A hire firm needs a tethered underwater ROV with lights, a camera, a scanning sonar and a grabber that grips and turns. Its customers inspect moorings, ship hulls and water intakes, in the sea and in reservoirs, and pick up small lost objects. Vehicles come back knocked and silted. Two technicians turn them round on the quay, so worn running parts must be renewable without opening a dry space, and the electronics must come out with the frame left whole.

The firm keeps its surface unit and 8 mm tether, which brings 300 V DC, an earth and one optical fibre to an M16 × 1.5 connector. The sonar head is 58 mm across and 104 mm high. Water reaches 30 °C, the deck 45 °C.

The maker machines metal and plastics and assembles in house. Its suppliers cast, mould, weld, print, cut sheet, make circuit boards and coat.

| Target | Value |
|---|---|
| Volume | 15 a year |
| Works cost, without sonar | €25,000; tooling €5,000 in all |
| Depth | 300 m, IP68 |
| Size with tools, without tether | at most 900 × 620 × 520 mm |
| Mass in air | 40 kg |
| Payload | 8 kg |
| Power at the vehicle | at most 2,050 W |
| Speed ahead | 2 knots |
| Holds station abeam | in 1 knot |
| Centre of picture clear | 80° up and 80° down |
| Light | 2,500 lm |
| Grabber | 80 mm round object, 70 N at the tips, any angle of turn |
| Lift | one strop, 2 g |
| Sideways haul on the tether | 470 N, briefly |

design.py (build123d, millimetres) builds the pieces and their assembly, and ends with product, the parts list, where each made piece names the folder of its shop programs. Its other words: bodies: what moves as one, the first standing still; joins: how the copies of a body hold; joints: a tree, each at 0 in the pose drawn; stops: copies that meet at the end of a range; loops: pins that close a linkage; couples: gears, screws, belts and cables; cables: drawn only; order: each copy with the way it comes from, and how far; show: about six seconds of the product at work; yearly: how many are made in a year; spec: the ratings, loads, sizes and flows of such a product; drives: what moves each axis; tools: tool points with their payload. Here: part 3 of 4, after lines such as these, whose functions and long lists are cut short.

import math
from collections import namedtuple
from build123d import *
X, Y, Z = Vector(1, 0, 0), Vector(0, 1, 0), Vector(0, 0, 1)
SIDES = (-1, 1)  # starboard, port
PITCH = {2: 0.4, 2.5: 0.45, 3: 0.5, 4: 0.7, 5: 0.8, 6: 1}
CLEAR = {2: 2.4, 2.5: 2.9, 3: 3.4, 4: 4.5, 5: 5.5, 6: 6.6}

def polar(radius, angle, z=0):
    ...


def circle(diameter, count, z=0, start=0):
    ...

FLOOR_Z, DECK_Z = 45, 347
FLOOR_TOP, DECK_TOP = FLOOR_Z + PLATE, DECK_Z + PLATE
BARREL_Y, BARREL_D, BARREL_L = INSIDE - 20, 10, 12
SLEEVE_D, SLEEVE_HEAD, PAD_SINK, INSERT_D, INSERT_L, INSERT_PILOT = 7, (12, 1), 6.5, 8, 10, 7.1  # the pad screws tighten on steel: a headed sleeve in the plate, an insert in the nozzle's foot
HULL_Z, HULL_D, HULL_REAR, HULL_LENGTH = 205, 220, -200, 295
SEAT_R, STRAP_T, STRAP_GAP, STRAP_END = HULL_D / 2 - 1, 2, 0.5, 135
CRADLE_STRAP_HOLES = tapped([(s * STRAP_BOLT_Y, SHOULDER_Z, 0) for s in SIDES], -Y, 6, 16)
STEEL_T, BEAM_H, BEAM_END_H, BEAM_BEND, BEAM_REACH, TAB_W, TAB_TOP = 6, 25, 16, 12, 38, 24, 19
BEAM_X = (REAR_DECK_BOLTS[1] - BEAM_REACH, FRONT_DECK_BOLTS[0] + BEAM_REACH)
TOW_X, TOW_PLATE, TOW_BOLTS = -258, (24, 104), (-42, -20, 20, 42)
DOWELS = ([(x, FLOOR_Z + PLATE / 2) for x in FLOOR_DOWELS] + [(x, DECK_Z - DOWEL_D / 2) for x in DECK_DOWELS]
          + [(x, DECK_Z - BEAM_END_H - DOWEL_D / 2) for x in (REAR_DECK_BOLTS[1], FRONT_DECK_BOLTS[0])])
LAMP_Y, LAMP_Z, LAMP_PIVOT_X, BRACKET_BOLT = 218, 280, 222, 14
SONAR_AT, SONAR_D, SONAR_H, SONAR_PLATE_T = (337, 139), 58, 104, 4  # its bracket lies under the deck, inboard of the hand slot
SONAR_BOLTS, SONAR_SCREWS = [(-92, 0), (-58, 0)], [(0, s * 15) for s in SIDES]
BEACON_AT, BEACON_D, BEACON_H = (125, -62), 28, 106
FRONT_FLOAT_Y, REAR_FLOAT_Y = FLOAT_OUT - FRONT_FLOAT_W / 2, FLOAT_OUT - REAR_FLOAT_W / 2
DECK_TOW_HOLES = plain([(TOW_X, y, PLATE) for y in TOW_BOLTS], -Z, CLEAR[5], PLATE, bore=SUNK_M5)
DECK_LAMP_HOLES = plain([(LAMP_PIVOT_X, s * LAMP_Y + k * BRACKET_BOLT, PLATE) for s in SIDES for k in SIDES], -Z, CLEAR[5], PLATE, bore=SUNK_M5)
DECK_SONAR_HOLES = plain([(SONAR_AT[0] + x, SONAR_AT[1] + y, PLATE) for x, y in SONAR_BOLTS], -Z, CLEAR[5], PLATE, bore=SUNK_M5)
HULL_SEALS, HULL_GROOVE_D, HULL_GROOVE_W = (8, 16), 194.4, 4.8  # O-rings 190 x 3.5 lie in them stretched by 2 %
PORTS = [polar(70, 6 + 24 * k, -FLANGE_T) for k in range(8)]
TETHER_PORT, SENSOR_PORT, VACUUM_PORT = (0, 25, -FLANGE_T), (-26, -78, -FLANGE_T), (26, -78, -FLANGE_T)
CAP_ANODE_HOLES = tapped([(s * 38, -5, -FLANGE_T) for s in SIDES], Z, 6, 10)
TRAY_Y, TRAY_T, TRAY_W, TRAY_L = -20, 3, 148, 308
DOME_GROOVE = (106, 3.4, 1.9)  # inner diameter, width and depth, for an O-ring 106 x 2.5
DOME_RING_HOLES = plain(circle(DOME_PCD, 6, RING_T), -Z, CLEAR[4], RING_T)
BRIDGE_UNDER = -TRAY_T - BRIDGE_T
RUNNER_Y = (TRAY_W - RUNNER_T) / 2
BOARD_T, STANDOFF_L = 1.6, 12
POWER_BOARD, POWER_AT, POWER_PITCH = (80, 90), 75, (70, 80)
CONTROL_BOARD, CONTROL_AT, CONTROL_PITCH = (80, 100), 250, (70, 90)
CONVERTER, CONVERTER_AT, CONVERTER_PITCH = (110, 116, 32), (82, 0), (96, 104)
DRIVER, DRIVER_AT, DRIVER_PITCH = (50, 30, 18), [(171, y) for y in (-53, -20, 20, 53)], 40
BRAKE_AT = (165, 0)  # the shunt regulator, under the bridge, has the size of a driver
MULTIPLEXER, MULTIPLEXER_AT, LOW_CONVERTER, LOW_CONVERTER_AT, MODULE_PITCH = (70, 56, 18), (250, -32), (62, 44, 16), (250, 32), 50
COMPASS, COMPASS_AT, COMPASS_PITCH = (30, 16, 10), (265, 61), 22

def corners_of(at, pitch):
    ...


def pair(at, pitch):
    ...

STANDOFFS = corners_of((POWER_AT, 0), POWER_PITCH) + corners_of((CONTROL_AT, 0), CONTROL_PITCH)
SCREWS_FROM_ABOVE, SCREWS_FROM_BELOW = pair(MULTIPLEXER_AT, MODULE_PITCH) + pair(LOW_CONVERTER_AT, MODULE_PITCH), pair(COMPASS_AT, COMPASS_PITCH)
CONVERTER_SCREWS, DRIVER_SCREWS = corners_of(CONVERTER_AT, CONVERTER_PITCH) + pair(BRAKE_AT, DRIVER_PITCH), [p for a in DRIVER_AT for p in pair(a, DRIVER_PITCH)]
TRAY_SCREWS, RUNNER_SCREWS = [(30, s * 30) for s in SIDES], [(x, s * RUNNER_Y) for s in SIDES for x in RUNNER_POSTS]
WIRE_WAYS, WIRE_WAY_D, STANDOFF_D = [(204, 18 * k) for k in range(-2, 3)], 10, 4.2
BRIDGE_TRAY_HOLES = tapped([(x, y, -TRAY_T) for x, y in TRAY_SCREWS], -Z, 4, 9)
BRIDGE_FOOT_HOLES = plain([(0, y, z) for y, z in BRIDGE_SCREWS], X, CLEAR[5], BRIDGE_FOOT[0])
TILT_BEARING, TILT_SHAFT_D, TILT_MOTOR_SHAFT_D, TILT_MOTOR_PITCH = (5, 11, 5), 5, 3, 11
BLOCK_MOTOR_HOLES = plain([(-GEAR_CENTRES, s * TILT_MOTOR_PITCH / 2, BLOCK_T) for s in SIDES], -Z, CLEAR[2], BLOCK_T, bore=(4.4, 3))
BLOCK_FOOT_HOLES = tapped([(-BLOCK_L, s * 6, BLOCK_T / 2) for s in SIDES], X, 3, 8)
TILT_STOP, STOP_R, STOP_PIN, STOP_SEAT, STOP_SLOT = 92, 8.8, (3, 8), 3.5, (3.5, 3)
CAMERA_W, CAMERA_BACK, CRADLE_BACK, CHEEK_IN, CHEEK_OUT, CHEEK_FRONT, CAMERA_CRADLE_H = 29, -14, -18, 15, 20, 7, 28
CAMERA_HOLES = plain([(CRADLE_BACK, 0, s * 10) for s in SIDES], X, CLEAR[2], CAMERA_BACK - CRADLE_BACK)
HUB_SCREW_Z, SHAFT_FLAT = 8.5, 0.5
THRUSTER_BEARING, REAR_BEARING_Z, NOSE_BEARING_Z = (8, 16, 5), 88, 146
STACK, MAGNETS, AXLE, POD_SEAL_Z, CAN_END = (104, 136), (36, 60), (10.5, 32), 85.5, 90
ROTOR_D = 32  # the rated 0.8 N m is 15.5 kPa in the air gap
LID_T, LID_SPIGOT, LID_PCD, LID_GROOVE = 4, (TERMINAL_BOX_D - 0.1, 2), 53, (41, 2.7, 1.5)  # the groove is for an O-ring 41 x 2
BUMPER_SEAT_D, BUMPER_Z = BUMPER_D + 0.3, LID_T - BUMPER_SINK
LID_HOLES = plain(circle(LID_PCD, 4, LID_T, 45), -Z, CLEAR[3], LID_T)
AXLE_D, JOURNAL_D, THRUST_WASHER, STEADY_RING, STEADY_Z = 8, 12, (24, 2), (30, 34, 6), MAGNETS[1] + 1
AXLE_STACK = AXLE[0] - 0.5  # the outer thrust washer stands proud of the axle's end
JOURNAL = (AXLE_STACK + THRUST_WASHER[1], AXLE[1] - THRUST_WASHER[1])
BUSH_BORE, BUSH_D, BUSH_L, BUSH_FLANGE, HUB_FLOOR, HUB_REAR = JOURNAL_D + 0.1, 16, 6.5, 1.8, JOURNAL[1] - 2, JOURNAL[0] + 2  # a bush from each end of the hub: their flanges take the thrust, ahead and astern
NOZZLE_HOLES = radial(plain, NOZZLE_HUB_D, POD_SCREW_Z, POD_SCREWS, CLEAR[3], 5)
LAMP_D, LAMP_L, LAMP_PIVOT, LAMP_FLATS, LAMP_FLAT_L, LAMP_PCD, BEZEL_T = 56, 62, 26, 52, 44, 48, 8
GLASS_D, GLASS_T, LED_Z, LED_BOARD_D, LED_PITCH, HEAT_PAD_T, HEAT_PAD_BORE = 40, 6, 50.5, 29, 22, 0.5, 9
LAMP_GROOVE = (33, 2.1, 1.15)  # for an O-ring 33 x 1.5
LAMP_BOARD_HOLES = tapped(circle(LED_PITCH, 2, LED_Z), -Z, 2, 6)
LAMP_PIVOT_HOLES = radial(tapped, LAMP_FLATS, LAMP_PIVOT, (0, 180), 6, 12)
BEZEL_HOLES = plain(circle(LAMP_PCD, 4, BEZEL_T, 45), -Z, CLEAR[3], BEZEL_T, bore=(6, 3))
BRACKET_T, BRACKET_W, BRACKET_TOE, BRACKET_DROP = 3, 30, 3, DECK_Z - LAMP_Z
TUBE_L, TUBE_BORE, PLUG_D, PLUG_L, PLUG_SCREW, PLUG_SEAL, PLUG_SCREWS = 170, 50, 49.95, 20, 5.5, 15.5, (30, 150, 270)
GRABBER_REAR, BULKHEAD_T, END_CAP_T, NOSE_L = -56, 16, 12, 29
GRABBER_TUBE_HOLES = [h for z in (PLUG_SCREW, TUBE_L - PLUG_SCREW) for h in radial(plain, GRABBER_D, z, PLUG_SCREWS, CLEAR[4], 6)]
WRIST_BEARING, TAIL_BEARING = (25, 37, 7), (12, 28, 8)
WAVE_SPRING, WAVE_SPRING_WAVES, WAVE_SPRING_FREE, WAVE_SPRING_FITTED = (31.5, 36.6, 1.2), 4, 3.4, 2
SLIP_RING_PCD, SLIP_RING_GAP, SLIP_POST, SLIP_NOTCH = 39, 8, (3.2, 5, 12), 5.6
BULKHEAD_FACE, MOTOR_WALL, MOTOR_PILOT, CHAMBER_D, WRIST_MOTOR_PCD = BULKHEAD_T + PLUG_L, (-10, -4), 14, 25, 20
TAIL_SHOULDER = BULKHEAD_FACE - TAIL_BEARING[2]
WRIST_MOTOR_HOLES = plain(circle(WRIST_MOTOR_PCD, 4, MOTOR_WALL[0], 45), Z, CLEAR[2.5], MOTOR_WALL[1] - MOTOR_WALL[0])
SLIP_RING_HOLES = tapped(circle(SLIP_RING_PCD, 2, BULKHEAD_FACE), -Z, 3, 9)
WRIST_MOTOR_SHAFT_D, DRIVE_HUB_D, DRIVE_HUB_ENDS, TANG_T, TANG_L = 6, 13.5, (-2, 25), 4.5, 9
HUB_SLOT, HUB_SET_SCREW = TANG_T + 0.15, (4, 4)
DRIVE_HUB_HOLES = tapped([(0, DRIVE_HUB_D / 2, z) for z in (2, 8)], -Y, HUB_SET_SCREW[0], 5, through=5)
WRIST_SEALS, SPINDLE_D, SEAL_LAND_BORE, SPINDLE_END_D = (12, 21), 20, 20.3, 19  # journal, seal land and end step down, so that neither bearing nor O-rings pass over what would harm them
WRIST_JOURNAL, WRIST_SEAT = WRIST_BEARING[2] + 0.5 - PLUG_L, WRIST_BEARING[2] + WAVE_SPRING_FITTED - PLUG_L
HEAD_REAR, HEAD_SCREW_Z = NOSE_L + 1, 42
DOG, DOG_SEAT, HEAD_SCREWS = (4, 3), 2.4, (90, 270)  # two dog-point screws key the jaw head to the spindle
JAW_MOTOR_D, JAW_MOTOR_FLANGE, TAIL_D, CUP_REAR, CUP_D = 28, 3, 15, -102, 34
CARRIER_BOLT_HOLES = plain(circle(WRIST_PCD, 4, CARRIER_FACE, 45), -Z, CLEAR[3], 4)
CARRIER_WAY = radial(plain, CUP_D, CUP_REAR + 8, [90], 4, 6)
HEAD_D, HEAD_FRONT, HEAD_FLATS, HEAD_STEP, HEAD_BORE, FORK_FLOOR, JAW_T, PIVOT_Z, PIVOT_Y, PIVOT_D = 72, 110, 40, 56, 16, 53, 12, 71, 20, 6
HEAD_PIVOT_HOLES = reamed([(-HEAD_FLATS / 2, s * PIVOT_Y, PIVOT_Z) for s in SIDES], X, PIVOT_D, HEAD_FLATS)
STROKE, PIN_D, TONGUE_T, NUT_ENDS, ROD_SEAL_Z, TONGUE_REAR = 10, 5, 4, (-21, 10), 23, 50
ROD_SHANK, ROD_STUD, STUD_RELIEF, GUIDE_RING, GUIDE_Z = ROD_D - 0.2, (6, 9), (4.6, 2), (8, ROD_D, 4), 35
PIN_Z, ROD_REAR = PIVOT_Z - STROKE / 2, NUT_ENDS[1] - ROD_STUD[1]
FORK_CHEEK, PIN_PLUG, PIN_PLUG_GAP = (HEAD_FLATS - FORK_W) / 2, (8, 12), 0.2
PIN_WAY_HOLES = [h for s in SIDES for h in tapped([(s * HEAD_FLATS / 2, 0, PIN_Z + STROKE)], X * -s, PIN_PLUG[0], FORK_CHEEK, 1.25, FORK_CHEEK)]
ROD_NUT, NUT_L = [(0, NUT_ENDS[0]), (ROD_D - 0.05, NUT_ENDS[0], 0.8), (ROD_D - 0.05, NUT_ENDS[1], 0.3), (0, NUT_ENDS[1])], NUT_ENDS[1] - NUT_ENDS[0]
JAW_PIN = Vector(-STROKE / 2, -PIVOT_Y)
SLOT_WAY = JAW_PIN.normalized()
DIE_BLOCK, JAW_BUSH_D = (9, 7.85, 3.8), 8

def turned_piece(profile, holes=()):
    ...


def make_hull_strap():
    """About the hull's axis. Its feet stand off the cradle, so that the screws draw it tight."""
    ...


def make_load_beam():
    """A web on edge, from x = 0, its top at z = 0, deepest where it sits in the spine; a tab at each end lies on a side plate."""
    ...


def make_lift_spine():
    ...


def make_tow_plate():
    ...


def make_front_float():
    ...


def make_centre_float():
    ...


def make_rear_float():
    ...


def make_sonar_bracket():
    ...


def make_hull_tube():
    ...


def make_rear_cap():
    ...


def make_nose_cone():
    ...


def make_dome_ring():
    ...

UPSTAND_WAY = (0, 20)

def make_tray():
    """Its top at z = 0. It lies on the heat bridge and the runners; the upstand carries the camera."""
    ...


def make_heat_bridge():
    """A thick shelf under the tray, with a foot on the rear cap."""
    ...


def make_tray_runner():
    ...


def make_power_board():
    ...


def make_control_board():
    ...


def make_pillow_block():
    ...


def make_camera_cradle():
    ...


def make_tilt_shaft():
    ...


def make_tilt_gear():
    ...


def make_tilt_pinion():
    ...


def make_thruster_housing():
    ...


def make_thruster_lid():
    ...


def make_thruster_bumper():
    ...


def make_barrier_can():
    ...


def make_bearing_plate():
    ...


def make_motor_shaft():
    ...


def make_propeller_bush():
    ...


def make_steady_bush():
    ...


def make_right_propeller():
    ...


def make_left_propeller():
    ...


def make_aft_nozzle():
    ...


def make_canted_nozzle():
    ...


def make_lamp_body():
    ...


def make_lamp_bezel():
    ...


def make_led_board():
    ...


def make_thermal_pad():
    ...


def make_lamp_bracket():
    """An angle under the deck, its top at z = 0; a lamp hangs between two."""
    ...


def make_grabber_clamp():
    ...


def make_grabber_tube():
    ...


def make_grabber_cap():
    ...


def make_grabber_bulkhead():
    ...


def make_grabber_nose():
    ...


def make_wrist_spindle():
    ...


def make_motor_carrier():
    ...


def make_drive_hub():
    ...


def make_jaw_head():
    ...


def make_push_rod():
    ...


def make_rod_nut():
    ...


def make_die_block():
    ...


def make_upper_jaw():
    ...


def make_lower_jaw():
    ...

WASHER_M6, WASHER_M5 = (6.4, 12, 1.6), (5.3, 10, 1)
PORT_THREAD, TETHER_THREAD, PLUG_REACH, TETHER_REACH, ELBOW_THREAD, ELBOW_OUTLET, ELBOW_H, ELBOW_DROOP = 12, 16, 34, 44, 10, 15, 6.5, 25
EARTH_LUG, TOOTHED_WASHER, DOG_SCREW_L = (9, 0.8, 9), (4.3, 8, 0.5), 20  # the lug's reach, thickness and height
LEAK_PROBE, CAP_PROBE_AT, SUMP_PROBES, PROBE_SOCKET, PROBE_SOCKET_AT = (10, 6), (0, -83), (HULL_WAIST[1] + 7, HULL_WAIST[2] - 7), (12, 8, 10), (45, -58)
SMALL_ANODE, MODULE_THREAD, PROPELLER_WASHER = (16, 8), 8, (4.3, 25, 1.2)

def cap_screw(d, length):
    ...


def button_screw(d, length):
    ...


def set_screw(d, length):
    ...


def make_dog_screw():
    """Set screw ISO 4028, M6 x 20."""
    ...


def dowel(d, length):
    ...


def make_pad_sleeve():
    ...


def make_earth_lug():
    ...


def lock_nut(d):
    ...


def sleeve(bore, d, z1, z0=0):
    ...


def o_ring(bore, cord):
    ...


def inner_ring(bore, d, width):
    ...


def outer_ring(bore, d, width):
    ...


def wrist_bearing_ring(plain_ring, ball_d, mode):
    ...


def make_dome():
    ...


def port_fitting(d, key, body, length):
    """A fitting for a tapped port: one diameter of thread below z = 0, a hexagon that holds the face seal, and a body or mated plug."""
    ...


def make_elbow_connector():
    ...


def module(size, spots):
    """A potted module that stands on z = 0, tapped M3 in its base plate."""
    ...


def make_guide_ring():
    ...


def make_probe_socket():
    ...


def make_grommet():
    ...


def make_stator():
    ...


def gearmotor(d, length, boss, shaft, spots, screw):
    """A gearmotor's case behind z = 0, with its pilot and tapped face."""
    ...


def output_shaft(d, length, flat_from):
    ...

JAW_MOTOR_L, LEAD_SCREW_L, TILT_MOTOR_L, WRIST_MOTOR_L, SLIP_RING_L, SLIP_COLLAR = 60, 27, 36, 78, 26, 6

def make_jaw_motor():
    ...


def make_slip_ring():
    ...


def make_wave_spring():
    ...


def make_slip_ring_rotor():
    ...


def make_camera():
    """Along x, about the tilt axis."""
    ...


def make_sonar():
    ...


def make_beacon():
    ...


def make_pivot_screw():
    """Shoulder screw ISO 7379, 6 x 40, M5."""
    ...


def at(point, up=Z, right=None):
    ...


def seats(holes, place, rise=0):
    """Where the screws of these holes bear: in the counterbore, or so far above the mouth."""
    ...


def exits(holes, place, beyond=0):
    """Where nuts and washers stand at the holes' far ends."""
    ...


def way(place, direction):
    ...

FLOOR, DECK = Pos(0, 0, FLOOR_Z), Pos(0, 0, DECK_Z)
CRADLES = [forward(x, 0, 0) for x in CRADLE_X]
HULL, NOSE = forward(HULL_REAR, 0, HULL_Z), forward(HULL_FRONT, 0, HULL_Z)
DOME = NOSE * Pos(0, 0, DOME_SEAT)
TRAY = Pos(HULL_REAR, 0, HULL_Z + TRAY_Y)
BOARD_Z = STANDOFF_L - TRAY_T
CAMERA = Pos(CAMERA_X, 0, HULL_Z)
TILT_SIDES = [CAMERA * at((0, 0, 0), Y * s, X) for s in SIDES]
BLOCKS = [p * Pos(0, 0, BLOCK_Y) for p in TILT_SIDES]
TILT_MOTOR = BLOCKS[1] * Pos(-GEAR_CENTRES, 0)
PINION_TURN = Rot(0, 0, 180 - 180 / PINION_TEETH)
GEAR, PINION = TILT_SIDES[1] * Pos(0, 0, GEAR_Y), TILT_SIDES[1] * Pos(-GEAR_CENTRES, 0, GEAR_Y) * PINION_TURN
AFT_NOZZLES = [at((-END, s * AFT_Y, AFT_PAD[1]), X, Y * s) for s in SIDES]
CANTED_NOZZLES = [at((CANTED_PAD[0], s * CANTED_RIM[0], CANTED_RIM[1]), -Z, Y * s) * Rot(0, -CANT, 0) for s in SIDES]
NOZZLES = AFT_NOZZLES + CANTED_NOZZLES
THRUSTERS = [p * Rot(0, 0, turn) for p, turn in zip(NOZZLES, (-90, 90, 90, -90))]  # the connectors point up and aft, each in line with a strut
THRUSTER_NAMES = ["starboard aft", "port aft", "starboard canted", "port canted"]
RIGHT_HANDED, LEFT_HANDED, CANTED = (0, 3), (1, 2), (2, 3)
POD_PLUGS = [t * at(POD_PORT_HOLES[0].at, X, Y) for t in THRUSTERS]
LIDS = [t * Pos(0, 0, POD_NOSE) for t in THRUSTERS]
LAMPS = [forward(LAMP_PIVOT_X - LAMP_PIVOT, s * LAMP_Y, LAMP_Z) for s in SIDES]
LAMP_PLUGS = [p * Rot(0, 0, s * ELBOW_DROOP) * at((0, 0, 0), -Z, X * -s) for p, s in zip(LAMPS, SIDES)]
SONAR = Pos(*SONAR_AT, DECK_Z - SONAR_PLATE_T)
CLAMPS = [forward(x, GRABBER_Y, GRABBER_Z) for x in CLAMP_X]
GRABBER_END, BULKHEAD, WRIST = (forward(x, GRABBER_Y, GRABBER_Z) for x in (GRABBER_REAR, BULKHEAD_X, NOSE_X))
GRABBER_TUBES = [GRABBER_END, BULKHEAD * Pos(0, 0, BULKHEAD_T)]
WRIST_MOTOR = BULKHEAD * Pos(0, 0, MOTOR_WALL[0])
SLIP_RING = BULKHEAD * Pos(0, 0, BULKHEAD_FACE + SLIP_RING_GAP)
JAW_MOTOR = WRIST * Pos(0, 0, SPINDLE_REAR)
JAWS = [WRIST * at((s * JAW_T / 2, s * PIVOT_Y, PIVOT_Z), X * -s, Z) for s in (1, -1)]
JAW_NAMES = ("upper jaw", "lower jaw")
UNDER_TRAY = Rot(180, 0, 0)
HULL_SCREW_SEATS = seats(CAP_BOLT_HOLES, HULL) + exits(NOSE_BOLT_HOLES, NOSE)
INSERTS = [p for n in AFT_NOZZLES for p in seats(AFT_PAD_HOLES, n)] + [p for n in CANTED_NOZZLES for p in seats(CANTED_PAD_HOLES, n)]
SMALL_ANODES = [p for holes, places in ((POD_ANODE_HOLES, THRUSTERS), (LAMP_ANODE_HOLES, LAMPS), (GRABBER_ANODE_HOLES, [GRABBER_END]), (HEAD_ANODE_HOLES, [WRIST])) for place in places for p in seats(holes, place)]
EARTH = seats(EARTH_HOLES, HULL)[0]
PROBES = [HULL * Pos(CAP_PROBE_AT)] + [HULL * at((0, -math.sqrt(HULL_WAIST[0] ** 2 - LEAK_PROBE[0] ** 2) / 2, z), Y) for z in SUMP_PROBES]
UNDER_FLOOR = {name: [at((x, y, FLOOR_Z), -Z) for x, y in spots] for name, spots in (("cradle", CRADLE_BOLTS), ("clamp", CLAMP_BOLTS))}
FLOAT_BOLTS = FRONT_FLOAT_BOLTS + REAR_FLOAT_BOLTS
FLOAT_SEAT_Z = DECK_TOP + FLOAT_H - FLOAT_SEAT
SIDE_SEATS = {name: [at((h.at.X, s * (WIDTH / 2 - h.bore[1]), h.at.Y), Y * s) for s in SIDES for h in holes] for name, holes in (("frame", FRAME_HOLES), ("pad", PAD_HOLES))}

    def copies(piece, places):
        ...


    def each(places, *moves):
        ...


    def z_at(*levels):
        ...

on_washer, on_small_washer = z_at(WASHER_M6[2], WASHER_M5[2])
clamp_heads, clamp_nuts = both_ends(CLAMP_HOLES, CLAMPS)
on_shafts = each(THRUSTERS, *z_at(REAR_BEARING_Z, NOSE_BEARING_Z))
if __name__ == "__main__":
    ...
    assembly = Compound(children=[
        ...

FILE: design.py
        *copies(button_screw(6, 30), each(UNDER_FLOOR["cradle"], on_washer)),  # Cradle screw
        *copies(make_hull_strap(), each(CRADLES, Pos(0, HULL_Z))),  # Hull strap
        *copies(cap_screw(6, 16), [p for c in CRADLES for p in seats(CRADLE_STRAP_HOLES, c, STRAP_GAP + STRAP_T)]),  # Strap screw
        *copies(make_load_beam(), [at((x, 0, DECK_Z), Z, X * -s) for x, s in zip(BEAM_X, SIDES)]),  # Load beam
        at((0, STEEL_T / 2, DECK_Z), -Y, X) * make_lift_spine(),  # Lift spine-1
        Pos(TOW_X, 0, DECK_Z - STEEL_T) * make_tow_plate(),  # Tow plate-1
        *copies(sleeve(*WASHER_M5), seats(DECK_TOW_HOLES, DECK)),  # Tow washer
        *copies(cap_screw(5, 25), seats(DECK_TOW_HOLES, DECK, WASHER_M5[2])),  # Tow bolt
        *copies(lock_nut(5), exits(DECK_TOW_HOLES, DECK, STEEL_T)),  # Tow nut
        *copies(make_front_float(), [Pos(0, s * FRONT_FLOAT_Y, DECK_TOP) for s in SIDES]),  # Front float
        Pos(0, 0, DECK_TOP) * make_centre_float(),  # Centre float-1
        *copies(make_rear_float(), [Pos(0, s * REAR_FLOAT_Y, DECK_TOP) for s in SIDES]),  # Rear float
        *copies(sleeve(6.4, 18, 1.6), [Pos(x, y, FLOAT_SEAT_Z) for x, y in FLOAT_BOLTS]),  # Float washer
        *copies(cap_screw(6, 90), [Pos(x, y, FLOAT_SEAT_Z + 1.6) for x, y in FLOAT_BOLTS]),  # Float bolt
        *copies(sleeve(*WASHER_M6), [at((x, y, DECK_Z), -Z) for x, y in FLOAT_BOLTS]),  # Deck washer
        *copies(lock_nut(6), [at((x, y, DECK_Z - WASHER_M6[2]), -Z) for x, y in FLOAT_BOLTS]),  # Float nut

        HULL * make_hull_tube(),  # Hull tube-1
        HULL * make_rear_cap(),  # Rear cap-1
        NOSE * make_nose_cone(),  # Nose cone-1
        *copies(o_ring(HULL_GROOVE_D, 3.5), each([HULL], *z_at(*HULL_SEALS)) + each([NOSE], *z_at(*(-z for z in HULL_SEALS)))),  # Hull seal
        *copies(sleeve(*TOOTHED_WASHER), HULL_SCREW_SEATS),  # Bonding washer
        *copies(cap_screw(4, 30), each(HULL_SCREW_SEATS, Pos(0, 0, TOOTHED_WASHER[2]))),  # Hull screw
        DOME * Pos(0, 0, -DOME_GROOVE[2] / 2) * o_ring(106, 2.5),  # Dome seal-1
        DOME * make_dome(),  # Dome-1
        DOME * make_dome_ring(),  # Dome ring-1
        *copies(cap_screw(4, 20), seats(DOME_RING_HOLES, DOME)),  # Dome screw
        *copies(port_fitting(12, 19, 16, PLUG_REACH), [HULL * at(p, -Z) for p in PORTS] + [GRABBER_END * at((0, 0, -END_CAP_T), -Z)] + POD_PLUGS),  # Bulkhead connector
        HULL * at(TETHER_PORT, -Z) * port_fitting(16, 24, 22, TETHER_REACH),  # Tether connector-1
        HULL * at(SENSOR_PORT, -Z) * port_fitting(12, 19, 14, 16),  # Depth sensor-1
        HULL * at(VACUUM_PORT, -Z) * port_fitting(12, 19, 0, 0),  # Vacuum plug-1
        *copies(sleeve(CLEAR[6], 30, 12), seats(CAP_ANODE_HOLES, HULL)),  # Anode
        *copies(cap_screw(6, 20), seats(CAP_ANODE_HOLES, HULL, 12)),  # Anode screw
        *copies(sleeve(CLEAR[4], *SMALL_ANODE), SMALL_ANODES),  # Small anode
        *copies(cap_screw(4, 16), each(SMALL_ANODES, Pos(0, 0, SMALL_ANODE[1]))),  # Small anode screw
        EARTH * sleeve(*TOOTHED_WASHER),  # Earth washer-1
        EARTH * Pos(0, 0, TOOTHED_WASHER[2]) * make_earth_lug(),  # Earth lug-1
        EARTH * Pos(0, 0, TOOTHED_WASHER[2] + EARTH_LUG[1]) * cap_screw(4, 8),  # Earth screw-1

        TRAY * make_tray(),  # Tray-1
        *copies(cap_screw(4, 10), seats(BRIDGE_TRAY_HOLES, TRAY, TRAY_T)),  # Tray screw
        TRAY * make_heat_bridge(),  # Heat bridge-1
        *copies(cap_screw(5, 20), exits(BRIDGE_FOOT_HOLES, TRAY)),  # Bridge screw
        *copies(make_tray_runner(), [TRAY * at((0, s * RUNNER_Y, -TRAY_T), -Y, X) for s in SIDES]),  # Tray runner
        *copies(button_screw(4, 16), [TRAY * Pos(p) for p in RUNNER_SCREWS]),  # Runner screw
        *copies(make_grommet(), [TRAY * Pos(p) for p in WIRE_WAYS] + [TRAY * at((TRAY_L, *UPSTAND_WAY), X)]),  # Grommet
        *copies(sleeve(3, STANDOFF_D, STANDOFF_L), [TRAY * Pos(x, y, -TRAY_T) for x, y in STANDOFFS]),  # Standoff
        TRAY * Pos(POWER_AT, 0, BOARD_Z) * make_power_board(),  # Power board-1
        TRAY * Pos(CONTROL_AT, 0, BOARD_Z) * make_control_board(),  # Control board-1
        *copies(button_screw(3, 8), [TRAY * Pos(x, y, BOARD_Z + BOARD_T) for x, y in STANDOFFS]),  # Board screw
        TRAY * Pos(*CONVERTER_AT, BRIDGE_UNDER) * UNDER_TRAY * module(CONVERTER, corners_of((0, 0), CONVERTER_PITCH)),  # Main converter-1
        TRAY * Pos(*BRAKE_AT, BRIDGE_UNDER) * UNDER_TRAY * module(DRIVER, pair((0, 0), DRIVER_PITCH)),  # Shunt regulator-1
        TRAY * Pos(*LOW_CONVERTER_AT, -TRAY_T) * UNDER_TRAY * module(LOW_CONVERTER, pair((0, 0), MODULE_PITCH)),  # Low converter-1
        TRAY * Pos(*MULTIPLEXER_AT, -TRAY_T) * UNDER_TRAY * module(MULTIPLEXER, pair((0, 0), MODULE_PITCH)),  # Multiplexer-1
        *copies(module(DRIVER, pair((0, 0), DRIVER_PITCH)), [TRAY * Pos(p) for p in DRIVER_AT]),  # Thruster driver
        TRAY * Pos(COMPASS_AT) * module(COMPASS, pair((0, 0), COMPASS_PITCH)),  # Compass-1
        *copies(button_screw(3, 8), [TRAY * Pos(p) for p in SCREWS_FROM_ABOVE] + [TRAY * at((x, y, -TRAY_T), -Z) for x, y in SCREWS_FROM_BELOW]),  # Module screw
        *copies(cap_screw(3, 25), [TRAY * Pos(p) for p in CONVERTER_SCREWS] + [TRAY * at((x, y, BRIDGE_UNDER), -Z) for x, y in DRIVER_SCREWS]),  # Power module screw
        *copies(sleeve(0, *LEAK_PROBE), PROBES),  # Leak probe
        HULL * Pos(PROBE_SOCKET_AT) * make_probe_socket(),  # Probe socket-1

        *copies(make_pillow_block(), BLOCKS),  # Pillow block
        *copies(cap_screw(3, 10), [p for b in BLOCKS for p in seats(BLOCK_FOOT_HOLES, b, TRAY_T)]),  # Block screw
        *copies(outer_ring(*TILT_BEARING), BLOCKS),  # Tilt bearing outer
        *copies(inner_ring(*TILT_BEARING), BLOCKS),  # Tilt bearing inner
        CAMERA * make_camera_cradle(),  # Camera cradle-1
        CAMERA * at((-STOP_R, CHEEK_OUT - STOP_SEAT, 0), Y) * dowel(*STOP_PIN),  # Stop pin-1
        *copies(make_tilt_shaft(), TILT_SIDES),  # Tilt shaft
        CAMERA * make_camera(),  # Camera-1
        *copies(cap_screw(2, 8), seats(CAMERA_HOLES, CAMERA)),  # Camera screw
        GEAR * make_tilt_gear(),  # Tilt gear-1
        PINION * make_tilt_pinion(),  # Tilt pinion-1
        *copies(set_screw(3, 6), [g * at((d / 2 - SHAFT_FLAT + 6, 0, HUB_SCREW_Z), X) for g, d in ((GEAR, TILT_SHAFT_D), (PINION, TILT_MOTOR_SHAFT_D))]),  # Gear set screw
        TILT_MOTOR * gearmotor(16, TILT_MOTOR_L, (5.9, 1.5), TILT_MOTOR_SHAFT_D, circle(TILT_MOTOR_PITCH, 2, 0, 90), 2),  # Tilt motor-1
        TILT_MOTOR * PINION_TURN * output_shaft(TILT_MOTOR_SHAFT_D, 21, 12),  # Tilt motor shaft-1
        *copies(cap_screw(2, 8), seats(BLOCK_MOTOR_HOLES, BLOCKS[1])),  # Tilt motor screw

        *copies(make_thruster_housing(), THRUSTERS),  # Thruster housing
        *copies(make_stator(), THRUSTERS),  # Stator
        *copies(sleeve(10, ROTOR_D, STACK[1], STACK[0]), THRUSTERS),  # Rotor
        *copies(make_motor_shaft(), THRUSTERS),  # Motor shaft
        *copies(outer_ring(*THRUSTER_BEARING), on_shafts),  # Motor bearing outer
        *copies(inner_ring(*THRUSTER_BEARING), on_shafts),  # Motor bearing inner
        *copies(make_bearing_plate(), THRUSTERS),  # Bearing plate
        *copies(sleeve(7, 25, MAGNETS[1], MAGNETS[0]), THRUSTERS),  # Inner magnet
        *copies(make_barrier_can(), THRUSTERS),  # Barrier can
        *copies(o_ring(48, 2), each(THRUSTERS, Pos(0, 0, POD_SEAL_Z))),  # Can seal
        *copies(sleeve(*STEADY_RING), each(THRUSTERS, Pos(0, 0, STEADY_Z))),  # Steady ring
        *copies(sleeve(AXLE_D, *THRUST_WASHER), each(THRUSTERS, *z_at(JOURNAL[1], AXLE_STACK))),  # Thrust washer
        *copies(sleeve(AXLE_D, JOURNAL_D, JOURNAL[1], JOURNAL[0]), THRUSTERS),  # Axle sleeve
        *copies(sleeve(29.4, 38, MAGNETS[1], MAGNETS[0]), THRUSTERS),  # Outer magnet
        *copies(make_right_propeller(), [THRUSTERS[k] for k in RIGHT_HANDED]),  # Right propeller
        *copies(make_left_propeller(), [THRUSTERS[k] for k in LEFT_HANDED]),  # Left propeller
        *copies(make_propeller_bush(), each(THRUSTERS, Pos(0, 0, HUB_FLOOR), at((0, 0, HUB_REAR), -Z))),  # Propeller bush
        *copies(make_steady_bush(), each(THRUSTERS, Pos(0, 0, STEADY_Z))),  # Steady bush
        *copies(sleeve(*PROPELLER_WASHER), each(THRUSTERS, at((0, 0, AXLE_STACK), -Z))),  # Propeller washer
        *copies(cap_screw(4, 10), each(THRUSTERS, at((0, 0, AXLE_STACK - PROPELLER_WASHER[2]), -Z))),  # Propeller screw
        *copies(make_aft_nozzle(), AFT_NOZZLES),  # Aft nozzle
        *copies(make_canted_nozzle(), CANTED_NOZZLES),  # Canted nozzle
        *copies(button_screw(3, 12), [p for n in NOZZLES for p in seats(NOZZLE_HOLES, n)]),  # Nozzle screw
        *copies(o_ring(LID_GROOVE[0], 2), each(LIDS, Pos(0, 0, -LID_GROOVE[2] / 2))),  # Lid seal
        *copies(make_thruster_lid(), LIDS),  # Thruster lid
        *copies(button_screw(3, 10), [p for lid in LIDS for p in seats(LID_HOLES, lid)]),  # Lid screw
        *copies(make_thruster_bumper(), [LIDS[k] * Pos(0, 0, BUMPER_Z) for k in CANTED]),  # Thruster bumper
        *copies(sleeve(5, INSERT_D, 0, -INSERT_L), INSERTS),  # Pad insert
        *copies(make_pad_sleeve(), SIDE_SEATS["pad"]),  # Pad sleeve
        *copies(cap_screw(5, 20), each(SIDE_SEATS["pad"], Pos(0, 0, SLEEVE_HEAD[1]))),  # Pad screw

        *copies(make_lamp_body(), LAMPS),  # Lamp body
        *copies(make_elbow_connector(), LAMP_PLUGS),  # Elbow connector
        *copies(make_thermal_pad(), each(LAMPS, Pos(0, 0, LED_Z))),  # Thermal pad
        *copies(make_led_board(), each(LAMPS, Pos(0, 0, LED_Z + HEAT_PAD_T))),  # LED board
        *copies(cap_screw(2, 6), [p for lamp in LAMPS for p in seats(LAMP_BOARD_HOLES, lamp, HEAT_PAD_T + BOARD_T)]),  # LED screw
        *copies(o_ring(33, 1.5), each(LAMPS, Pos(0, 0, LAMP_L - GLASS_T - LAMP_GROOVE[2] / 2))),  # Lamp seal
        *copies(sleeve(0, GLASS_D, GLASS_T), each(LAMPS, Pos(0, 0, LAMP_L - GLASS_T))),  # Lamp glass
        *copies(make_lamp_bezel(), each(LAMPS, Pos(0, 0, LAMP_L))),  # Lamp bezel
        *copies(cap_screw(3, 12), [p for lamp in LAMPS for p in seats(BEZEL_HOLES, lamp * Pos(0, 0, LAMP_L))]),  # Bezel screw
        *copies(make_lamp_bracket(), [at((LAMP_PIVOT_X, s * LAMP_Y, DECK_Z), Z, X * k) for s in SIDES for k in SIDES]),  # Lamp bracket

        *copies(cap_screw(6, 12), [p for lamp in LAMPS for p in seats(LAMP_PIVOT_HOLES, lamp, BRACKET_T)]),  # Lamp pivot screw
        *copies(sleeve(*WASHER_M5), seats(DECK_LAMP_HOLES, DECK)),  # Bracket washer
        *copies(cap_screw(5, 20), seats(DECK_LAMP_HOLES, DECK, WASHER_M5[2])),  # Bracket screw
        *copies(lock_nut(5), exits(DECK_LAMP_HOLES, DECK, BRACKET_T)),  # Bracket nut
        SONAR * make_sonar_bracket(),  # Sonar bracket-1
        SONAR * Pos(0, 0, SONAR_PLATE_T) * make_sonar(),  # Sonar-1
        *copies(cap_screw(4, 12), [SONAR * at(p, -Z) for p in SONAR_SCREWS]),  # Sonar screw
        *copies(cap_screw(5, 20), seats(DECK_SONAR_HOLES, DECK, WASHER_M5[2])),  # Sonar bolt
        *copies(sleeve(*WASHER_M5), seats(DECK_SONAR_HOLES, DECK)),  # Sonar washer
        *copies(lock_nut(5), exits(DECK_SONAR_HOLES, DECK, SONAR_PLATE_T)),  # Sonar nut
        Pos(*BEACON_AT, DECK_TOP) * make_beacon(),  # Beacon-1
        at((*BEACON_AT, DECK_Z), -Z) * sleeve(*WASHER_M6),  # Beacon washer-1
        at((*BEACON_AT, DECK_Z), -Z) * on_washer * button_screw(6, 25),  # Beacon screw-1

        *copies(make_grabber_clamp(), CLAMPS),  # Grabber clamp
        *copies(sleeve(*WASHER_M5), clamp_heads + clamp_nuts),  # Clamp washer
        *copies(cap_screw(5, 35), each(clamp_heads, on_small_washer)),  # Clamp screw
        *copies(lock_nut(5), each(clamp_nuts, on_small_washer)),  # Clamp nut
        *copies(button_screw(6, 30), each(UNDER_FLOOR["clamp"], on_washer)),  # Clamp foot screw
        *copies(make_grabber_tube(), GRABBER_TUBES),  # Grabber tube
        GRABBER_END * make_grabber_cap(),  # Grabber cap-1
        BULKHEAD * make_grabber_bulkhead(),  # Grabber bulkhead-1
        WRIST * make_grabber_nose(),  # Grabber nose-1
        *copies(o_ring(46, 2.5), each(GRABBER_TUBES, *z_at(PLUG_SEAL, TUBE_L - PLUG_SEAL))),  # Tube seal
        *copies(button_screw(4, 10), [p for t in GRABBER_TUBES for p in seats(GRABBER_TUBE_HOLES, t)]),  # Tube screw
        WRIST_MOTOR * gearmotor(28, WRIST_MOTOR_L, (MOTOR_PILOT - 0.05, 2), WRIST_MOTOR_SHAFT_D, circle(WRIST_MOTOR_PCD, 4, 0, 45), 2.5),  # Wrist motor-1
        WRIST_MOTOR * Rot(0, 0, 90) * output_shaft(WRIST_MOTOR_SHAFT_D, 20, 9),  # Wrist motor shaft-1
        *copies(cap_screw(2.5, 10), exits(WRIST_MOTOR_HOLES, BULKHEAD)),  # Wrist motor screw
        BULKHEAD * make_drive_hub(),  # Drive hub-1
        *copies(set_screw(*HUB_SET_SCREW), [BULKHEAD * at((0, WRIST_MOTOR_SHAFT_D / 2 - SHAFT_FLAT + HUB_SET_SCREW[1], h.at.Z), Y) for h in DRIVE_HUB_HOLES]),  # Hub set screw
        BULKHEAD * Pos(0, 0, TAIL_SHOULDER) * outer_ring(*TAIL_BEARING),  # Tail bearing outer-1
        BULKHEAD * Pos(0, 0, TAIL_SHOULDER) * inner_ring(*TAIL_BEARING),  # Tail bearing inner-1
        *copies(sleeve(*SLIP_POST), seats(SLIP_RING_HOLES, BULKHEAD)),  # Slip ring spacer
        SLIP_RING * make_slip_ring(),  # Slip ring-1
        SLIP_RING * make_slip_ring_rotor(),  # Slip ring rotor-1
        SLIP_RING * at((0, TAIL_D / 2 + 4, -SLIP_COLLAR / 2), Y) * set_screw(3, 4),  # Slip ring set screw-1
        *copies(cap_screw(3, 20), seats(SLIP_RING_HOLES, BULKHEAD, SLIP_POST[2])),  # Slip ring screw
        WRIST * make_motor_carrier(),  # Motor carrier-1
        seats(CARRIER_WAY, WRIST)[0] * sleeve(3.2, 3.96, 0, -2.8),  # Lead bush-1
        JAW_MOTOR * make_jaw_motor(),  # Jaw motor-1
        JAW_MOTOR * turned_piece([(0, -5.9), (6, -5.9), (6, LEAD_SCREW_L, 0.7), (0, LEAD_SCREW_L)]),  # Lead screw-1
        WRIST * make_wrist_spindle(),  # Wrist spindle-1
        *copies(cap_screw(3, 12), exits(CARRIER_BOLT_HOLES, WRIST)),  # Carrier screw
        WRIST * Pos(0, 0, -PLUG_L) * wrist_bearing_ring(outer_ring(*WRIST_BEARING), 2.1, Mode.SUBTRACT),  # Wrist bearing outer-1
        WRIST * Pos(0, 0, -PLUG_L) * wrist_bearing_ring(inner_ring(*WRIST_BEARING), 2, Mode.ADD),  # Wrist bearing inner-1
        WRIST * Pos(0, 0, WRIST_SEAT - WAVE_SPRING_FITTED) * make_wave_spring(),  # Wave spring-1
        *copies(o_ring(20, 2), each([WRIST], *z_at(*WRIST_SEALS))),  # Wrist seal
        WRIST * make_jaw_head(),  # Jaw head-1
        *copies(make_dog_screw(), [WRIST * at(polar(SPINDLE_END_D / 2 - DOG_SEAT + DOG_SCREW_L, a, HEAD_SCREW_Z), polar(1, a)) for a in HEAD_SCREWS]),  # Head set screw
        WRIST * make_push_rod(),  # Push rod-1
        WRIST * make_rod_nut(),  # Rod nut-1
        WRIST * Pos(0, 0, GUIDE_Z) * make_guide_ring(),  # Guide ring-1
        WRIST * Pos(0, 0, ROD_SEAL_Z) * o_ring(7.5, 1.5),  # Rod seal-1
        WRIST * at((-JAW_T / 2, 0, PIN_Z), X) * dowel(PIN_D, JAW_T),  # Drive pin-1
        *copies(make_die_block(), each(JAWS, at(JAW_PIN, Z, SLOT_WAY))),  # Die block
        JAWS[0] * make_upper_jaw(),  # Upper jaw-1
        JAWS[1] * make_lower_jaw(),  # Lower jaw-1
        *copies(sleeve(PIVOT_D + 0.02, JAW_BUSH_D + 0.04, JAW_T), JAWS),  # Jaw bush
        *copies(make_pivot_screw(), seats(HEAD_PIVOT_HOLES, WRIST)),  # Pivot screw
        *copies(sleeve(*WASHER_M5), exits(HEAD_PIVOT_HOLES, WRIST)),  # Pivot washer
        *copies(lock_nut(5), exits(HEAD_PIVOT_HOLES, WRIST, WASHER_M5[2])),  # Pivot nut
        *copies(set_screw(*PIN_PLUG), seats(PIN_WAY_HOLES, WRIST, PIN_PLUG[1] + PIN_PLUG_GAP - FORK_CHEEK)),  # Pin plug
    ])


# ---------------------------------------------------------------- the product
def made(material, finish, *names, **more):
    return {n: {"folder": n.lower().replace(" ", "_"), "material": material, "finish": finish, **more} for n in names}


def standard(name, *names, finish="stainless steel"):
    """Catalogue parts. All fasteners are A4 stainless; screws in metal go in with thread-locker."""
    return {n: {"bought": name, "finish": finish} for n in names}


def unit(name, finish, material, grams, threads=()):
    return {"bought": name, "finish": finish, "material": material, "grams": grams, **({"threads": list(threads)} if threads else {})}


def thread(d, start, end, male=False, pitch=None):
    return {"male": male, "d": d, "pitch": pitch or PITCH[d], "from": list(Vector(start)), "to": list(Vector(end))}


def tappings(spots, d, depth):
    return [thread(d, p, Vector(p) + depth) for p in spots]


def port_thread(d, pitch=1.5):
    return [thread(d, (0, 0, 0), (0, 0, -d), True, pitch)]


def some(name, first, last=None):
    """Copies first to last of a piece, or 1 to first."""
    return [f"{name}-{k}" for k in (range(first, last + 1) if last else range(1, first + 1))]


def nth(name, k, count):
    """The copies of a piece that belong to the k-th of several like units."""
    return some(name, k * count + 1, (k + 1) * count)


def put(names, source=None, travel=40, **more):
    return {"put": [names] if isinstance(names, str) else names, **({"from": list(source), "travel": travel} if source is not None else {}), **more}


def singly(names, places, travel=25):
    """Screws that each come along their own axis."""
    return [put(n, way(p, Z), travel) for n, p in zip(names, places)]


def group(name, steps):
    return {"group": name, "steps": steps}


ALUMINIUM, STAINLESS, ACETAL, BLACK, STEEL = "aluminium 6061-T6", "stainless steel 316", "acetal (POM)", "#1b1d20 paint", "stainless steel"
TILT_MOTOR_NAME = "planetary gear motor 16 mm 12 V 1 W 370:1 with encoder and 21 mm shaft"
WRIST_MOTOR_NAME = "planetary gear motor 28 mm 12 V 6 W 369:1 with encoder"
JAW_MOTOR_NAME = "spindle drive gear motor 28 mm 12 V 12 W 51:1 with thrust bearing and M6 lead screw"
THRUSTER_MOTOR_NAME = "frameless brushless motor 52 x 44, 48 V 300 W with Hall sensors"
COUPLING_NAME, SLIP_RING_NAME = "magnet ring of a 1.5 N m coupling, neodymium on a steel sleeve, sealed", "through-bore slip ring 15 mm, 2 ways 2 A"
TAIL_BEARING_NAME = "angular contact ball bearing 7001 A, 12 x 28 x 8"
PIECES = {
    **made("HDPE", "#f2f4f0 plastic", "Starboard plate", "Port plate", "Floor", "Rear deck", "Front deck", "Tray runner"),
    **made("HDPE", "#ebe6d2 plastic", "Keel"),
    **made("foam", "#f2c81e paint", "Front float", "Centre float", "Rear float"),  # rigid closed-cell PVC foam of 250 kg/m3 for 300 m, 3.7 kg in all
    **made(STAINLESS, STEEL, "Trim weight", "Load beam", "Lift spine", "Tow plate", "Tilt shaft", "Motor shaft", "Wrist spindle", "Drive hub"),
    **made(STAINLESS, STEEL, "Push rod", threads=[thread(ROD_STUD[0], Z * ROD_REAR, Z * (NUT_ENDS[1] - STUD_RELIEF[1]), True)]),
    **made("phosphor bronze", "bronze", "Rod nut", threads=tappings([Z * NUT_ENDS[0]], ROD_STUD[0], Z * NUT_L)),
    **made(ALUMINIUM, "#9aa0a4 anodised aluminium", "Upper jaw", "Lower jaw"),
    **made(STAINLESS, BLACK, "Hull strap"),
    **made(ACETAL, "black plastic", "Hull cradle", "Tilt gear"),
    **made(ACETAL, "white plastic", "Grabber clamp"),
    **made("phenolic laminate", "#6b4a2b plastic", "Propeller bush", "Steady bush", "Die block"),  # a marine bearing grade that runs in water: 0.32 MPa at 2.6 m/s on a bush's flange
    **made(ALUMINIUM, "#41464b anodised aluminium", "Hull tube", "Rear cap", "Nose cone"),
    **made(ALUMINIUM, "#1b1d20 anodised aluminium", "Dome ring", "Thruster housing", "Thruster lid", "Lamp body", "Lamp bezel", "Grabber tube", "Grabber cap", "Grabber bulkhead", "Grabber nose", "Pillow block", "Camera cradle"),
    **made(ALUMINIUM, "#3a2426 anodised aluminium", "Jaw head"),
    **made(ALUMINIUM, "aluminium", "Bearing plate", "Motor carrier", "Heat bridge"),
    **made("aluminium 5052-H32", "aluminium", "Tray"),
    **made("aluminium 5052-H32", "#9aa0a4 anodised aluminium", "Lamp bracket", "Sonar bracket"),
    **made("titanium grade 2", "titanium", "Barrier can"),
    **made("brass C360", "brass", "Tilt pinion"),
    **made("PA12", "black plastic", "Aft nozzle", "Canted nozzle", "Right propeller", "Left propeller"),
    **made("FR4", "green", "Power board", "Control board"),
    **made("FR4", "white", "LED board"),
    **made("silicone", "grey rubber", "Thermal pad"),  # ceramic-filled sheet of 3 W/m K
    **made("rubber PU", "black rubber", "Thruster bumper"),  # a polyether grade of 70 Shore A
    **standard("ISO4762 M2x6", "LED screw"),
    **standard("ISO4762 M2x8", "Camera screw", "Tilt motor screw"),
    **standard("ISO4762 M2.5x10", "Wrist motor screw"),
    **standard("ISO4762 M3x10", "Block screw"),
    **standard("ISO4762 M3x12", "Bezel screw", "Carrier screw"),
    **standard("ISO4762 M3x20", "Slip ring screw"),
    **standard("ISO4762 M3x25", "Power module screw"),
    **standard("ISO4762 M4x8", "Earth screw"),
    **standard("ISO4762 M4x10", "Tray screw", "Propeller screw"),
    **standard("ISO4762 M4x12", "Sonar screw"),
    **standard("ISO4762 M4x16", "Small anode screw"),
    **standard("ISO4762 M4x20", "Dome screw"),
    **standard("ISO4762 M4x30", "Hull screw"),
    **standard("ISO4762 M5x20", "Bracket screw", "Pad screw", "Sonar bolt", "Bridge screw"),
    **standard("ISO4762 M5x25", "Tow bolt"),
    **standard("ISO4762 M5x35", "Clamp screw"),
    **standard("ISO4762 M6x12", "Lamp pivot screw"),
    **standard("ISO4762 M6x16", "Strap screw"),
    **standard("ISO4762 M6x20", "Anode screw"),
    **standard("ISO4762 M6x35", "Frame screw"),
    **standard("ISO4762 M6x50", "Weight screw"),
    **standard("ISO4762 M6x55", "Keel bolt"),
    **standard("ISO4762 M6x90", "Float bolt"),
    **standard("ISO7380 M3x8", "Board screw", "Module screw"),
    **standard("ISO7380 M3x10", "Lid screw"),
    **standard("ISO7380 M3x12", "Nozzle screw"),
    **standard("ISO7380 M4x10", "Tube screw"),
    **standard("ISO7380 M4x16", "Runner screw"),
    **standard("ISO7380 M6x25", "Beacon screw"),
    **standard("ISO7380 M6x30", "Cradle screw", "Clamp foot screw"),
    **standard("ISO4026 M3x4", "Slip ring set screw"),
    **standard("ISO4026 M3x6", "Gear set screw"),
    **standard("ISO4026 M4x4", "Hub set screw"),
    **standard("ISO4026 M8x12", "Pin plug"),
    **standard("ISO7040 M5", "Tow nut", "Bracket nut", "Sonar nut", "Clamp nut", "Pivot nut"),
    **standard("ISO7040 M6", "Keel nut", "Float nut", "Weight nut"),
    **standard("ISO7089 M5", "Pivot washer", "Tow washer", "Clamp washer", "Bracket washer", "Sonar washer"),
    **standard("ISO7089 M6", "Frame washer", "Weight washer", "Beacon washer", "Keel washer", "Deck washer", "Floor washer"),
    **standard("ISO2338 3x8", "Stop pin"),
    **standard("ISO2338 5x12", "Drive pin"),
    **standard("ISO2338 5x16", "Frame dowel"),
    **standard("STANDOFF M3x12", "Standoff"),
    **standard("BEARING 685", "Tilt bearing outer", "Tilt bearing inner"),
    **standard("BEARING 688", "Motor bearing outer", "Motor bearing inner"),
    **standard("BEARING 6805", "Wrist bearing outer", "Wrist bearing inner"),
    **{name: {"bought": f"ORING {size}", "finish": "black rubber", "material": "rubber NBR"} for name, size in (
        ("Hull seal", "190x3.5"), ("Dome seal", "106x2.5"), ("Can seal", "48x2"), ("Lid seal", "41x2"), ("Lamp seal", "33x1.5"), ("Tube seal", "46x2.5"), ("Wrist seal", "20x2"), ("Rod seal", "7.5x1.5"))},
    "Barrel nut": unit("barrel nut M6, 10 x 12, A4", STEEL, STAINLESS, 5.5, [thread(6, (0, -BARREL_D / 2, 0), (0, BARREL_D / 2, 0))]),
    "Pad insert": unit("self-tapping threaded insert M5 in M8x1, 10 long, with locking patch, A4", STEEL, STAINLESS, 2.4,
                       [thread(INSERT_D, (0, 0, 0), (0, 0, -INSERT_L), True, -1), thread(5, (0, 0, 0), (0, 0, -INSERT_L))]),
    "Pad sleeve": unit("headed compression limiter for M5, 7 x 8.5, A4", STEEL, STAINLESS, 1.9),
    "Tail bearing outer": unit(TAIL_BEARING_NAME, STEEL, "bearing steel 100Cr6", 15),
    "Tail bearing inner": unit(TAIL_BEARING_NAME, STEEL, "bearing steel 100Cr6", 7),
    "Float washer": unit("wide washer ISO 7093 M6, A4", STEEL, STAINLESS, 3),
    "Propeller washer": unit("penny washer 4.3 x 25 x 1.2, A4", STEEL, STAINLESS, 4.6),
    "Axle sleeve": unit("ground alumina pump sleeve 8 x 12 x 18", "white", "alumina ceramic", 4.4),
    "Thrust washer": unit("lapped alumina thrust washer 8 x 24 x 2", "white", "alumina ceramic", 3.1),
    "Steady ring": unit("ground alumina pump sleeve 30 x 34 x 6", "white", "alumina ceramic", 4.7),
    "Slip ring spacer": unit("spacer 3.2 x 5 x 12", "aluminium", ALUMINIUM, 0.4),
    "Wave spring": {**unit(f"nested wave spring for a bore of 37, 3 turns of 0.4, free height {WAVE_SPRING_FREE}, 260 N at {WAVE_SPRING_FITTED}", STEEL, "stainless spring steel 301", 2.6), "flexible": True},
    "Guide ring": {**unit("split PTFE guide ring 10 x 8 x 4", "grey plastic", "PTFE", 0.25), "flexible": True},
    "Jaw bush": unit("polymer plain bush 6 x 8 x 12 for use under water", "grey plastic", "PPS-GF40", 0.4),
    "Head set screw": unit("dog-point set screw ISO 4028 M6 x 20, A4", STEEL, STAINLESS, 3.5, [thread(6, (0, 0, 0), (0, 0, DOG[1] - DOG_SCREW_L), True)]),
    **{name: unit("serrated lock washer DIN 6798 A 4.3, A4", STEEL, STAINLESS, 0.15) for name in ("Earth washer", "Bonding washer")},
    "Earth lug": unit("crimp ring terminal M4, 1.5 mm2, angled", "tin", "copper", 1),
    "Pivot screw": unit("shoulder screw ISO 7379 6 x 40 M5, A4", STEEL, STAINLESS, 13, [thread(5, (0, 0, -HEAD_FLATS), (0, 0, -HEAD_FLATS - 9.5), True)]),
    "Grommet": unit("push-in rubber grommet 6 x 10 for 3 mm sheet", "black rubber", "rubber NBR", 1),
    "Lead bush": unit("nylon bush 3.2 x 4 x 2.8", "white plastic", "PA6", 0.02),
    "Dome": unit("optical dome port 112 x 6, flanged, 500 m", "clear", "acrylic", 160),
    "Lamp glass": unit("toughened glass window 40 x 6", "clear", "glass", 19),
    "Anode": unit("zinc disc anode 30 x 12", "zinc", "zinc", 57),
    "Small anode": unit("zinc disc anode 16 x 8", "zinc", "zinc", 10.5),
    "Bulkhead connector": unit("wet-mate bulkhead connector M12x1.5 with face seal and keyed plug, 8 poles 10 A", "black rubber", STAINLESS, 60, port_thread(12)),
    "Tether connector": unit("hybrid bulkhead connector M16x1.5 with face seal and keyed plug, 600 V 10 A, two poles, earth and one fibre", "black rubber", STAINLESS, 140, port_thread(16)),
    "Elbow connector": unit("swivelling right-angle penetrator M10x1 with face seal, moulded on a 5 mm lead, 2 poles 3 A", "black rubber", STAINLESS, 22, port_thread(10, 1)),
    "Depth sensor": unit("pressure and temperature sensor 40 bar M12x1.5 with face seal, I2C", STEEL, STAINLESS, 35, port_thread(12)),
    "Vacuum plug": unit("vacuum test plug M12x1.5 with face seal", STEEL, STAINLESS, 28, port_thread(12)),
    "Leak probe": unit("leak probe, self-adhesive, 2 leads", "blue plastic", "ABS", 2),
    "Probe socket": unit("self-adhesive socket with keyed plug, 2 poles", "white plastic", "PA6", 1),
    "Main converter": unit("isolated DC converter 300 V (240 to 400) to 48 V 2200 W, baseplate-cooled, with input fuse", "aluminium", ALUMINIUM, 1050, tappings(corners_of((0, 0), CONVERTER_PITCH), 3, Z * MODULE_THREAD)),
    "Shunt regulator": unit("shunt regulator 48 V with its brake resistor, cuts in at 54 V, 500 W peak", "black paint", ALUMINIUM, 65, tappings(pair((0, 0), DRIVER_PITCH), 3, Z * MODULE_THREAD)),
    "Low converter": unit("DC converter 48 V to 12 V 100 W", "black plastic", ALUMINIUM, 100, tappings(pair((0, 0), MODULE_PITCH), 3, Z * MODULE_THREAD)),
    "Multiplexer": unit("fibre multiplexer for video and two serial lines 12 V 4 W", "blue paint", ALUMINIUM, 110, tappings(pair((0, 0), MODULE_PITCH), 3, Z * MODULE_THREAD)),
    "Thruster driver": unit("brushless motor driver 48 V 15 A with Hall inputs", "red paint", ALUMINIUM, 65, tappings(pair((0, 0), DRIVER_PITCH), 3, Z * MODULE_THREAD)),
    "Compass": unit("compass, gyro and tilt sensor 5 V, I2C", "orange plastic", "ABS", 10, tappings(pair((0, 0), COMPASS_PITCH), 3, Z * MODULE_THREAD)),
    "Camera": unit("colour camera 29 mm 12 V 2 W with wide-angle lens", "black plastic", ALUMINIUM, 45, tappings([(CAMERA_BACK, 0, h.at.Z) for h in CAMERA_HOLES], 2, X * 5)),
    "Sonar": unit("scanning sonar head 700 kHz 12 V 4 W, 750 m", "#3c2232 plastic", ALUMINIUM, 390, tappings(SONAR_SCREWS, 4, Z * 10)),
    "Beacon": unit("acoustic locator beacon with its own cell, 1000 m", "black plastic", ALUMINIUM, 130, tappings([(0, 0, 0)], 6, Z * 13)),
    "Stator": unit(THRUSTER_MOTOR_NAME, "copper", "electrical steel M270-35A", 340),
    "Rotor": unit(THRUSTER_MOTOR_NAME, "blackened steel", "steel C45", 175),
    "Inner magnet": unit(COUPLING_NAME, "nickel", "steel C45", 80),
    "Outer magnet": unit(COUPLING_NAME, "nickel", "steel C45", 80),
    "Tilt motor": unit(TILT_MOTOR_NAME, STEEL, "steel C45", 32, tappings(circle(TILT_MOTOR_PITCH, 2, 0, 90), 2, Z * -5)),
    "Tilt motor shaft": unit(TILT_MOTOR_NAME, STEEL, "steel C45", 2),
    "Wrist motor": unit(WRIST_MOTOR_NAME, STEEL, "steel C45", 220, tappings(circle(WRIST_MOTOR_PCD, 4, 0, 45), 2.5, Z * -6.25)),
    "Wrist motor shaft": unit(WRIST_MOTOR_NAME, STEEL, "steel C45", 6),
    "Jaw motor": unit(JAW_MOTOR_NAME, STEEL, "steel C45", 210),
    "Lead screw": unit(JAW_MOTOR_NAME, STEEL, "steel C45", 7, [thread(6, (0, 0, 3), (0, 0, LEAD_SCREW_L), True)]),
    "Slip ring": unit(SLIP_RING_NAME, "black plastic", "ABS", 22),
    "Slip ring rotor": unit(SLIP_RING_NAME, "brass", "brass C360", 24, tappings([(0, TAIL_D / 2, -SLIP_COLLAR / 2)], 3, Y * 4)),
}
PROPELLERS = {k: f"{hand} propeller-{n + 1}" for hand, ks in (("Right", RIGHT_HANDED), ("Left", LEFT_HANDED)) for n, k in enumerate(ks)}
PROPELLER_JOINTS = [f"{name} propeller" for name in THRUSTER_NAMES]
BUMPERS = {k: f"Thruster bumper-{n + 1}" for n, k in enumerate(CANTED)}


def thruster_joins(k):
    n, inner, outer = k + 1, nth("Motor bearing inner", k, 2), nth("Motor bearing outer", k, 2)
    return [[f"Stator-{n}", f"Thruster housing-{n}", "glue"], [f"Rotor-{n}", f"Motor shaft-{n}", "glue"], [f"Inner magnet-{n}", f"Motor shaft-{n}", "glue"],
            [f"Outer magnet-{n}", f"Inner magnet-{n}", "magnet"], [f"Outer magnet-{n}", PROPELLERS[k], "glue"], *[[b, PROPELLERS[k], "press"] for b in nth("Propeller bush", k, 2)],
            *[[b, f"Motor shaft-{n}", "press"] for b in inner], [outer[0], f"Bearing plate-{n}", "press"], [f"Bearing plate-{n}", f"Barrier can-{n}", "glue"],
            [f"Steady ring-{n}", f"Barrier can-{n}", "glue"], [f"Steady bush-{n}", PROPELLERS[k], "glue"]]


def anode_steps(k):
    return [put(f"{name}-{k + 1}", way(SMALL_ANODES[k], Z), 20) for name in ("Small anode", "Small anode screw")]


def thruster_steps(k):
    n, name, nose = k + 1, THRUSTER_NAMES[k], way(THRUSTERS[k], Z)
    rear, front = zip(nth("Motor bearing inner", k, 2), nth("Motor bearing outer", k, 2))
    port, foot, duct = way(POD_PLUGS[k], Z), way(INSERTS[4 * k], Z), (some("Aft nozzle", 2) + some("Canted nozzle", 2))[k]
    return [
        group(f"{name} rotor", [put(f"Motor shaft-{n}"), put(f"Rotor-{n}", -nose, 110), put(list(front), nose, 20), put(list(rear), -nose, 65), put(f"Bearing plate-{n}", -nose, 65), put(f"Inner magnet-{n}", -nose)]),
        group(f"{name} can", [put(f"Barrier can-{n}"), put(f"Can seal-{n}", nose, 15), put(f"Steady ring-{n}", -nose, 60)]),
        group(f"{name} hub", [put(PROPELLERS[k]), put(f"Propeller bush-{2 * n - 1}", nose, 50), put(f"Propeller bush-{2 * n}", -nose, 15), put(f"Outer magnet-{n}", nose), put(f"Steady bush-{n}", nose, 15)]),
        group(f"{name} thruster", [
            put(f"Thruster housing-{n}"), put(f"Stator-{n}", -nose, 80), put(f"@{name} rotor", -nose, 90), put(f"@{name} can", -nose, 65), put(duct, nose, 185),
            *singly(nth("Nozzle screw", k, 4), seats(NOZZLE_HOLES, NOZZLES[k]), 15), put(f"Thrust washer-{2 * n - 1}", -nose), put(f"Axle sleeve-{n}", -nose), put(f"@{name} hub", -nose, 75),
            put(f"Thrust washer-{2 * n}", -nose, 20), put(f"Propeller washer-{n}", -nose, 20), put(f"Propeller screw-{n}", -nose, 25), put(nth("Pad insert", k, 4), foot, 15),
            put(f"Bulkhead connector-{n + 9}", port, 20), put(f"Lid seal-{n}", nose, 10), put(f"Thruster lid-{n}", nose, 15), put(nth("Lid screw", k, 4), nose, 15), *anode_steps(k),
            *([put(BUMPERS[k], nose, 15)] if k in CANTED else [])])]


def side_steps(k):
    name, out = ("starboard", "port")[k], Y * SIDES[k]
    return [group(f"{name} side", [put(f"{name.capitalize()} plate-1"), put(nth("Frame dowel", k, len(DOWELS)), -out, 15), put(nth("Pad sleeve", k, 8), out, 20),
                                   put(f"@{name} aft thruster", -out, 60), put(f"@{name} canted thruster", -out, 60), put(nth("Pad screw", k, 8), out, 35)])]


def lamp_steps(k):
    n = k + 1
    return [group(f"lamp {n}", [
        put(f"Lamp body-{n}"), put(f"Elbow connector-{n}", -X, 15), *anode_steps(k + 4), put(f"Thermal pad-{n}", X, 25), put(f"LED board-{n}", X, 25), put(nth("LED screw", k, 2), X, 30), put(f"Lamp seal-{n}", X, 15), put(f"Lamp glass-{n}", X, 15),
        put(f"Lamp bezel-{n}", X, 15), put(nth("Bezel screw", k, 4), X, 20)])]


def tube_screws(first):
    places = [p for t in GRABBER_TUBES for p in seats(GRABBER_TUBE_HOLES, t)]
    return singly(some("Tube screw", first, first + 2), places[first - 1:], 15)


def frame_screws(first, last, out):
    return [put(some("Frame washer", first, last), out, 15), put(some("Frame screw", first, last), out, 45)]


def tilt_bearing(k):
    return [f"Tilt bearing inner-{k}", f"Tilt bearing outer-{k}"]


ORDER = [
    group("load frame", [put("Lift spine-1"), put(some("Load beam", 2) + ["Tow plate-1"], Z)]),
    *[step for k in range(4) for step in thruster_steps(k)], *side_steps(0), *side_steps(1), *lamp_steps(0), *lamp_steps(1),
    *[group(name, [put(f"{name.capitalize()}-1"), put(f"Jaw bush-{k + 1}", Y, 15)]) for k, name in enumerate(JAW_NAMES)],
    group("rod", [put("Push rod-1"), put("Guide ring-1", -X), put("Rod seal-1", -X, 30), put("Rod nut-1", -X, 15), put("Drive pin-1", Y, 15), put("Die block-1", Y, 10), put("Die block-2", -Y, 10),
                  put("@upper jaw", Y, 20), put("@lower jaw", -Y, 20)]),
    group("spindle", [
        put("Wrist spindle-1"), put(["Jaw motor-1", "Lead screw-1"], -X), put("Motor carrier-1", -X, 70), put("Lead bush-1", Z, 10), put(some("Carrier screw", 4), -X, 20),
        put(["Wrist bearing inner-1", "Wrist bearing outer-1"], X, 80)]),
    group("wrist motor", [put(["Wrist motor-1", "Wrist motor shaft-1"]), put("Drive hub-1", X, 20), put(some("Hub set screw", 2), Z, 10)]),
    group("grabber nose", [put("Grabber nose-1"), put("Tube seal-4", -X, 15), put("Wrist seal-1", -X, 40), put("Wrist seal-2", X, 15)]),
    group("grabber cap", [put("Grabber cap-1"), put("Tube seal-1", X, 15), put("Bulkhead connector-9", -X, 20), *anode_steps(6)]),
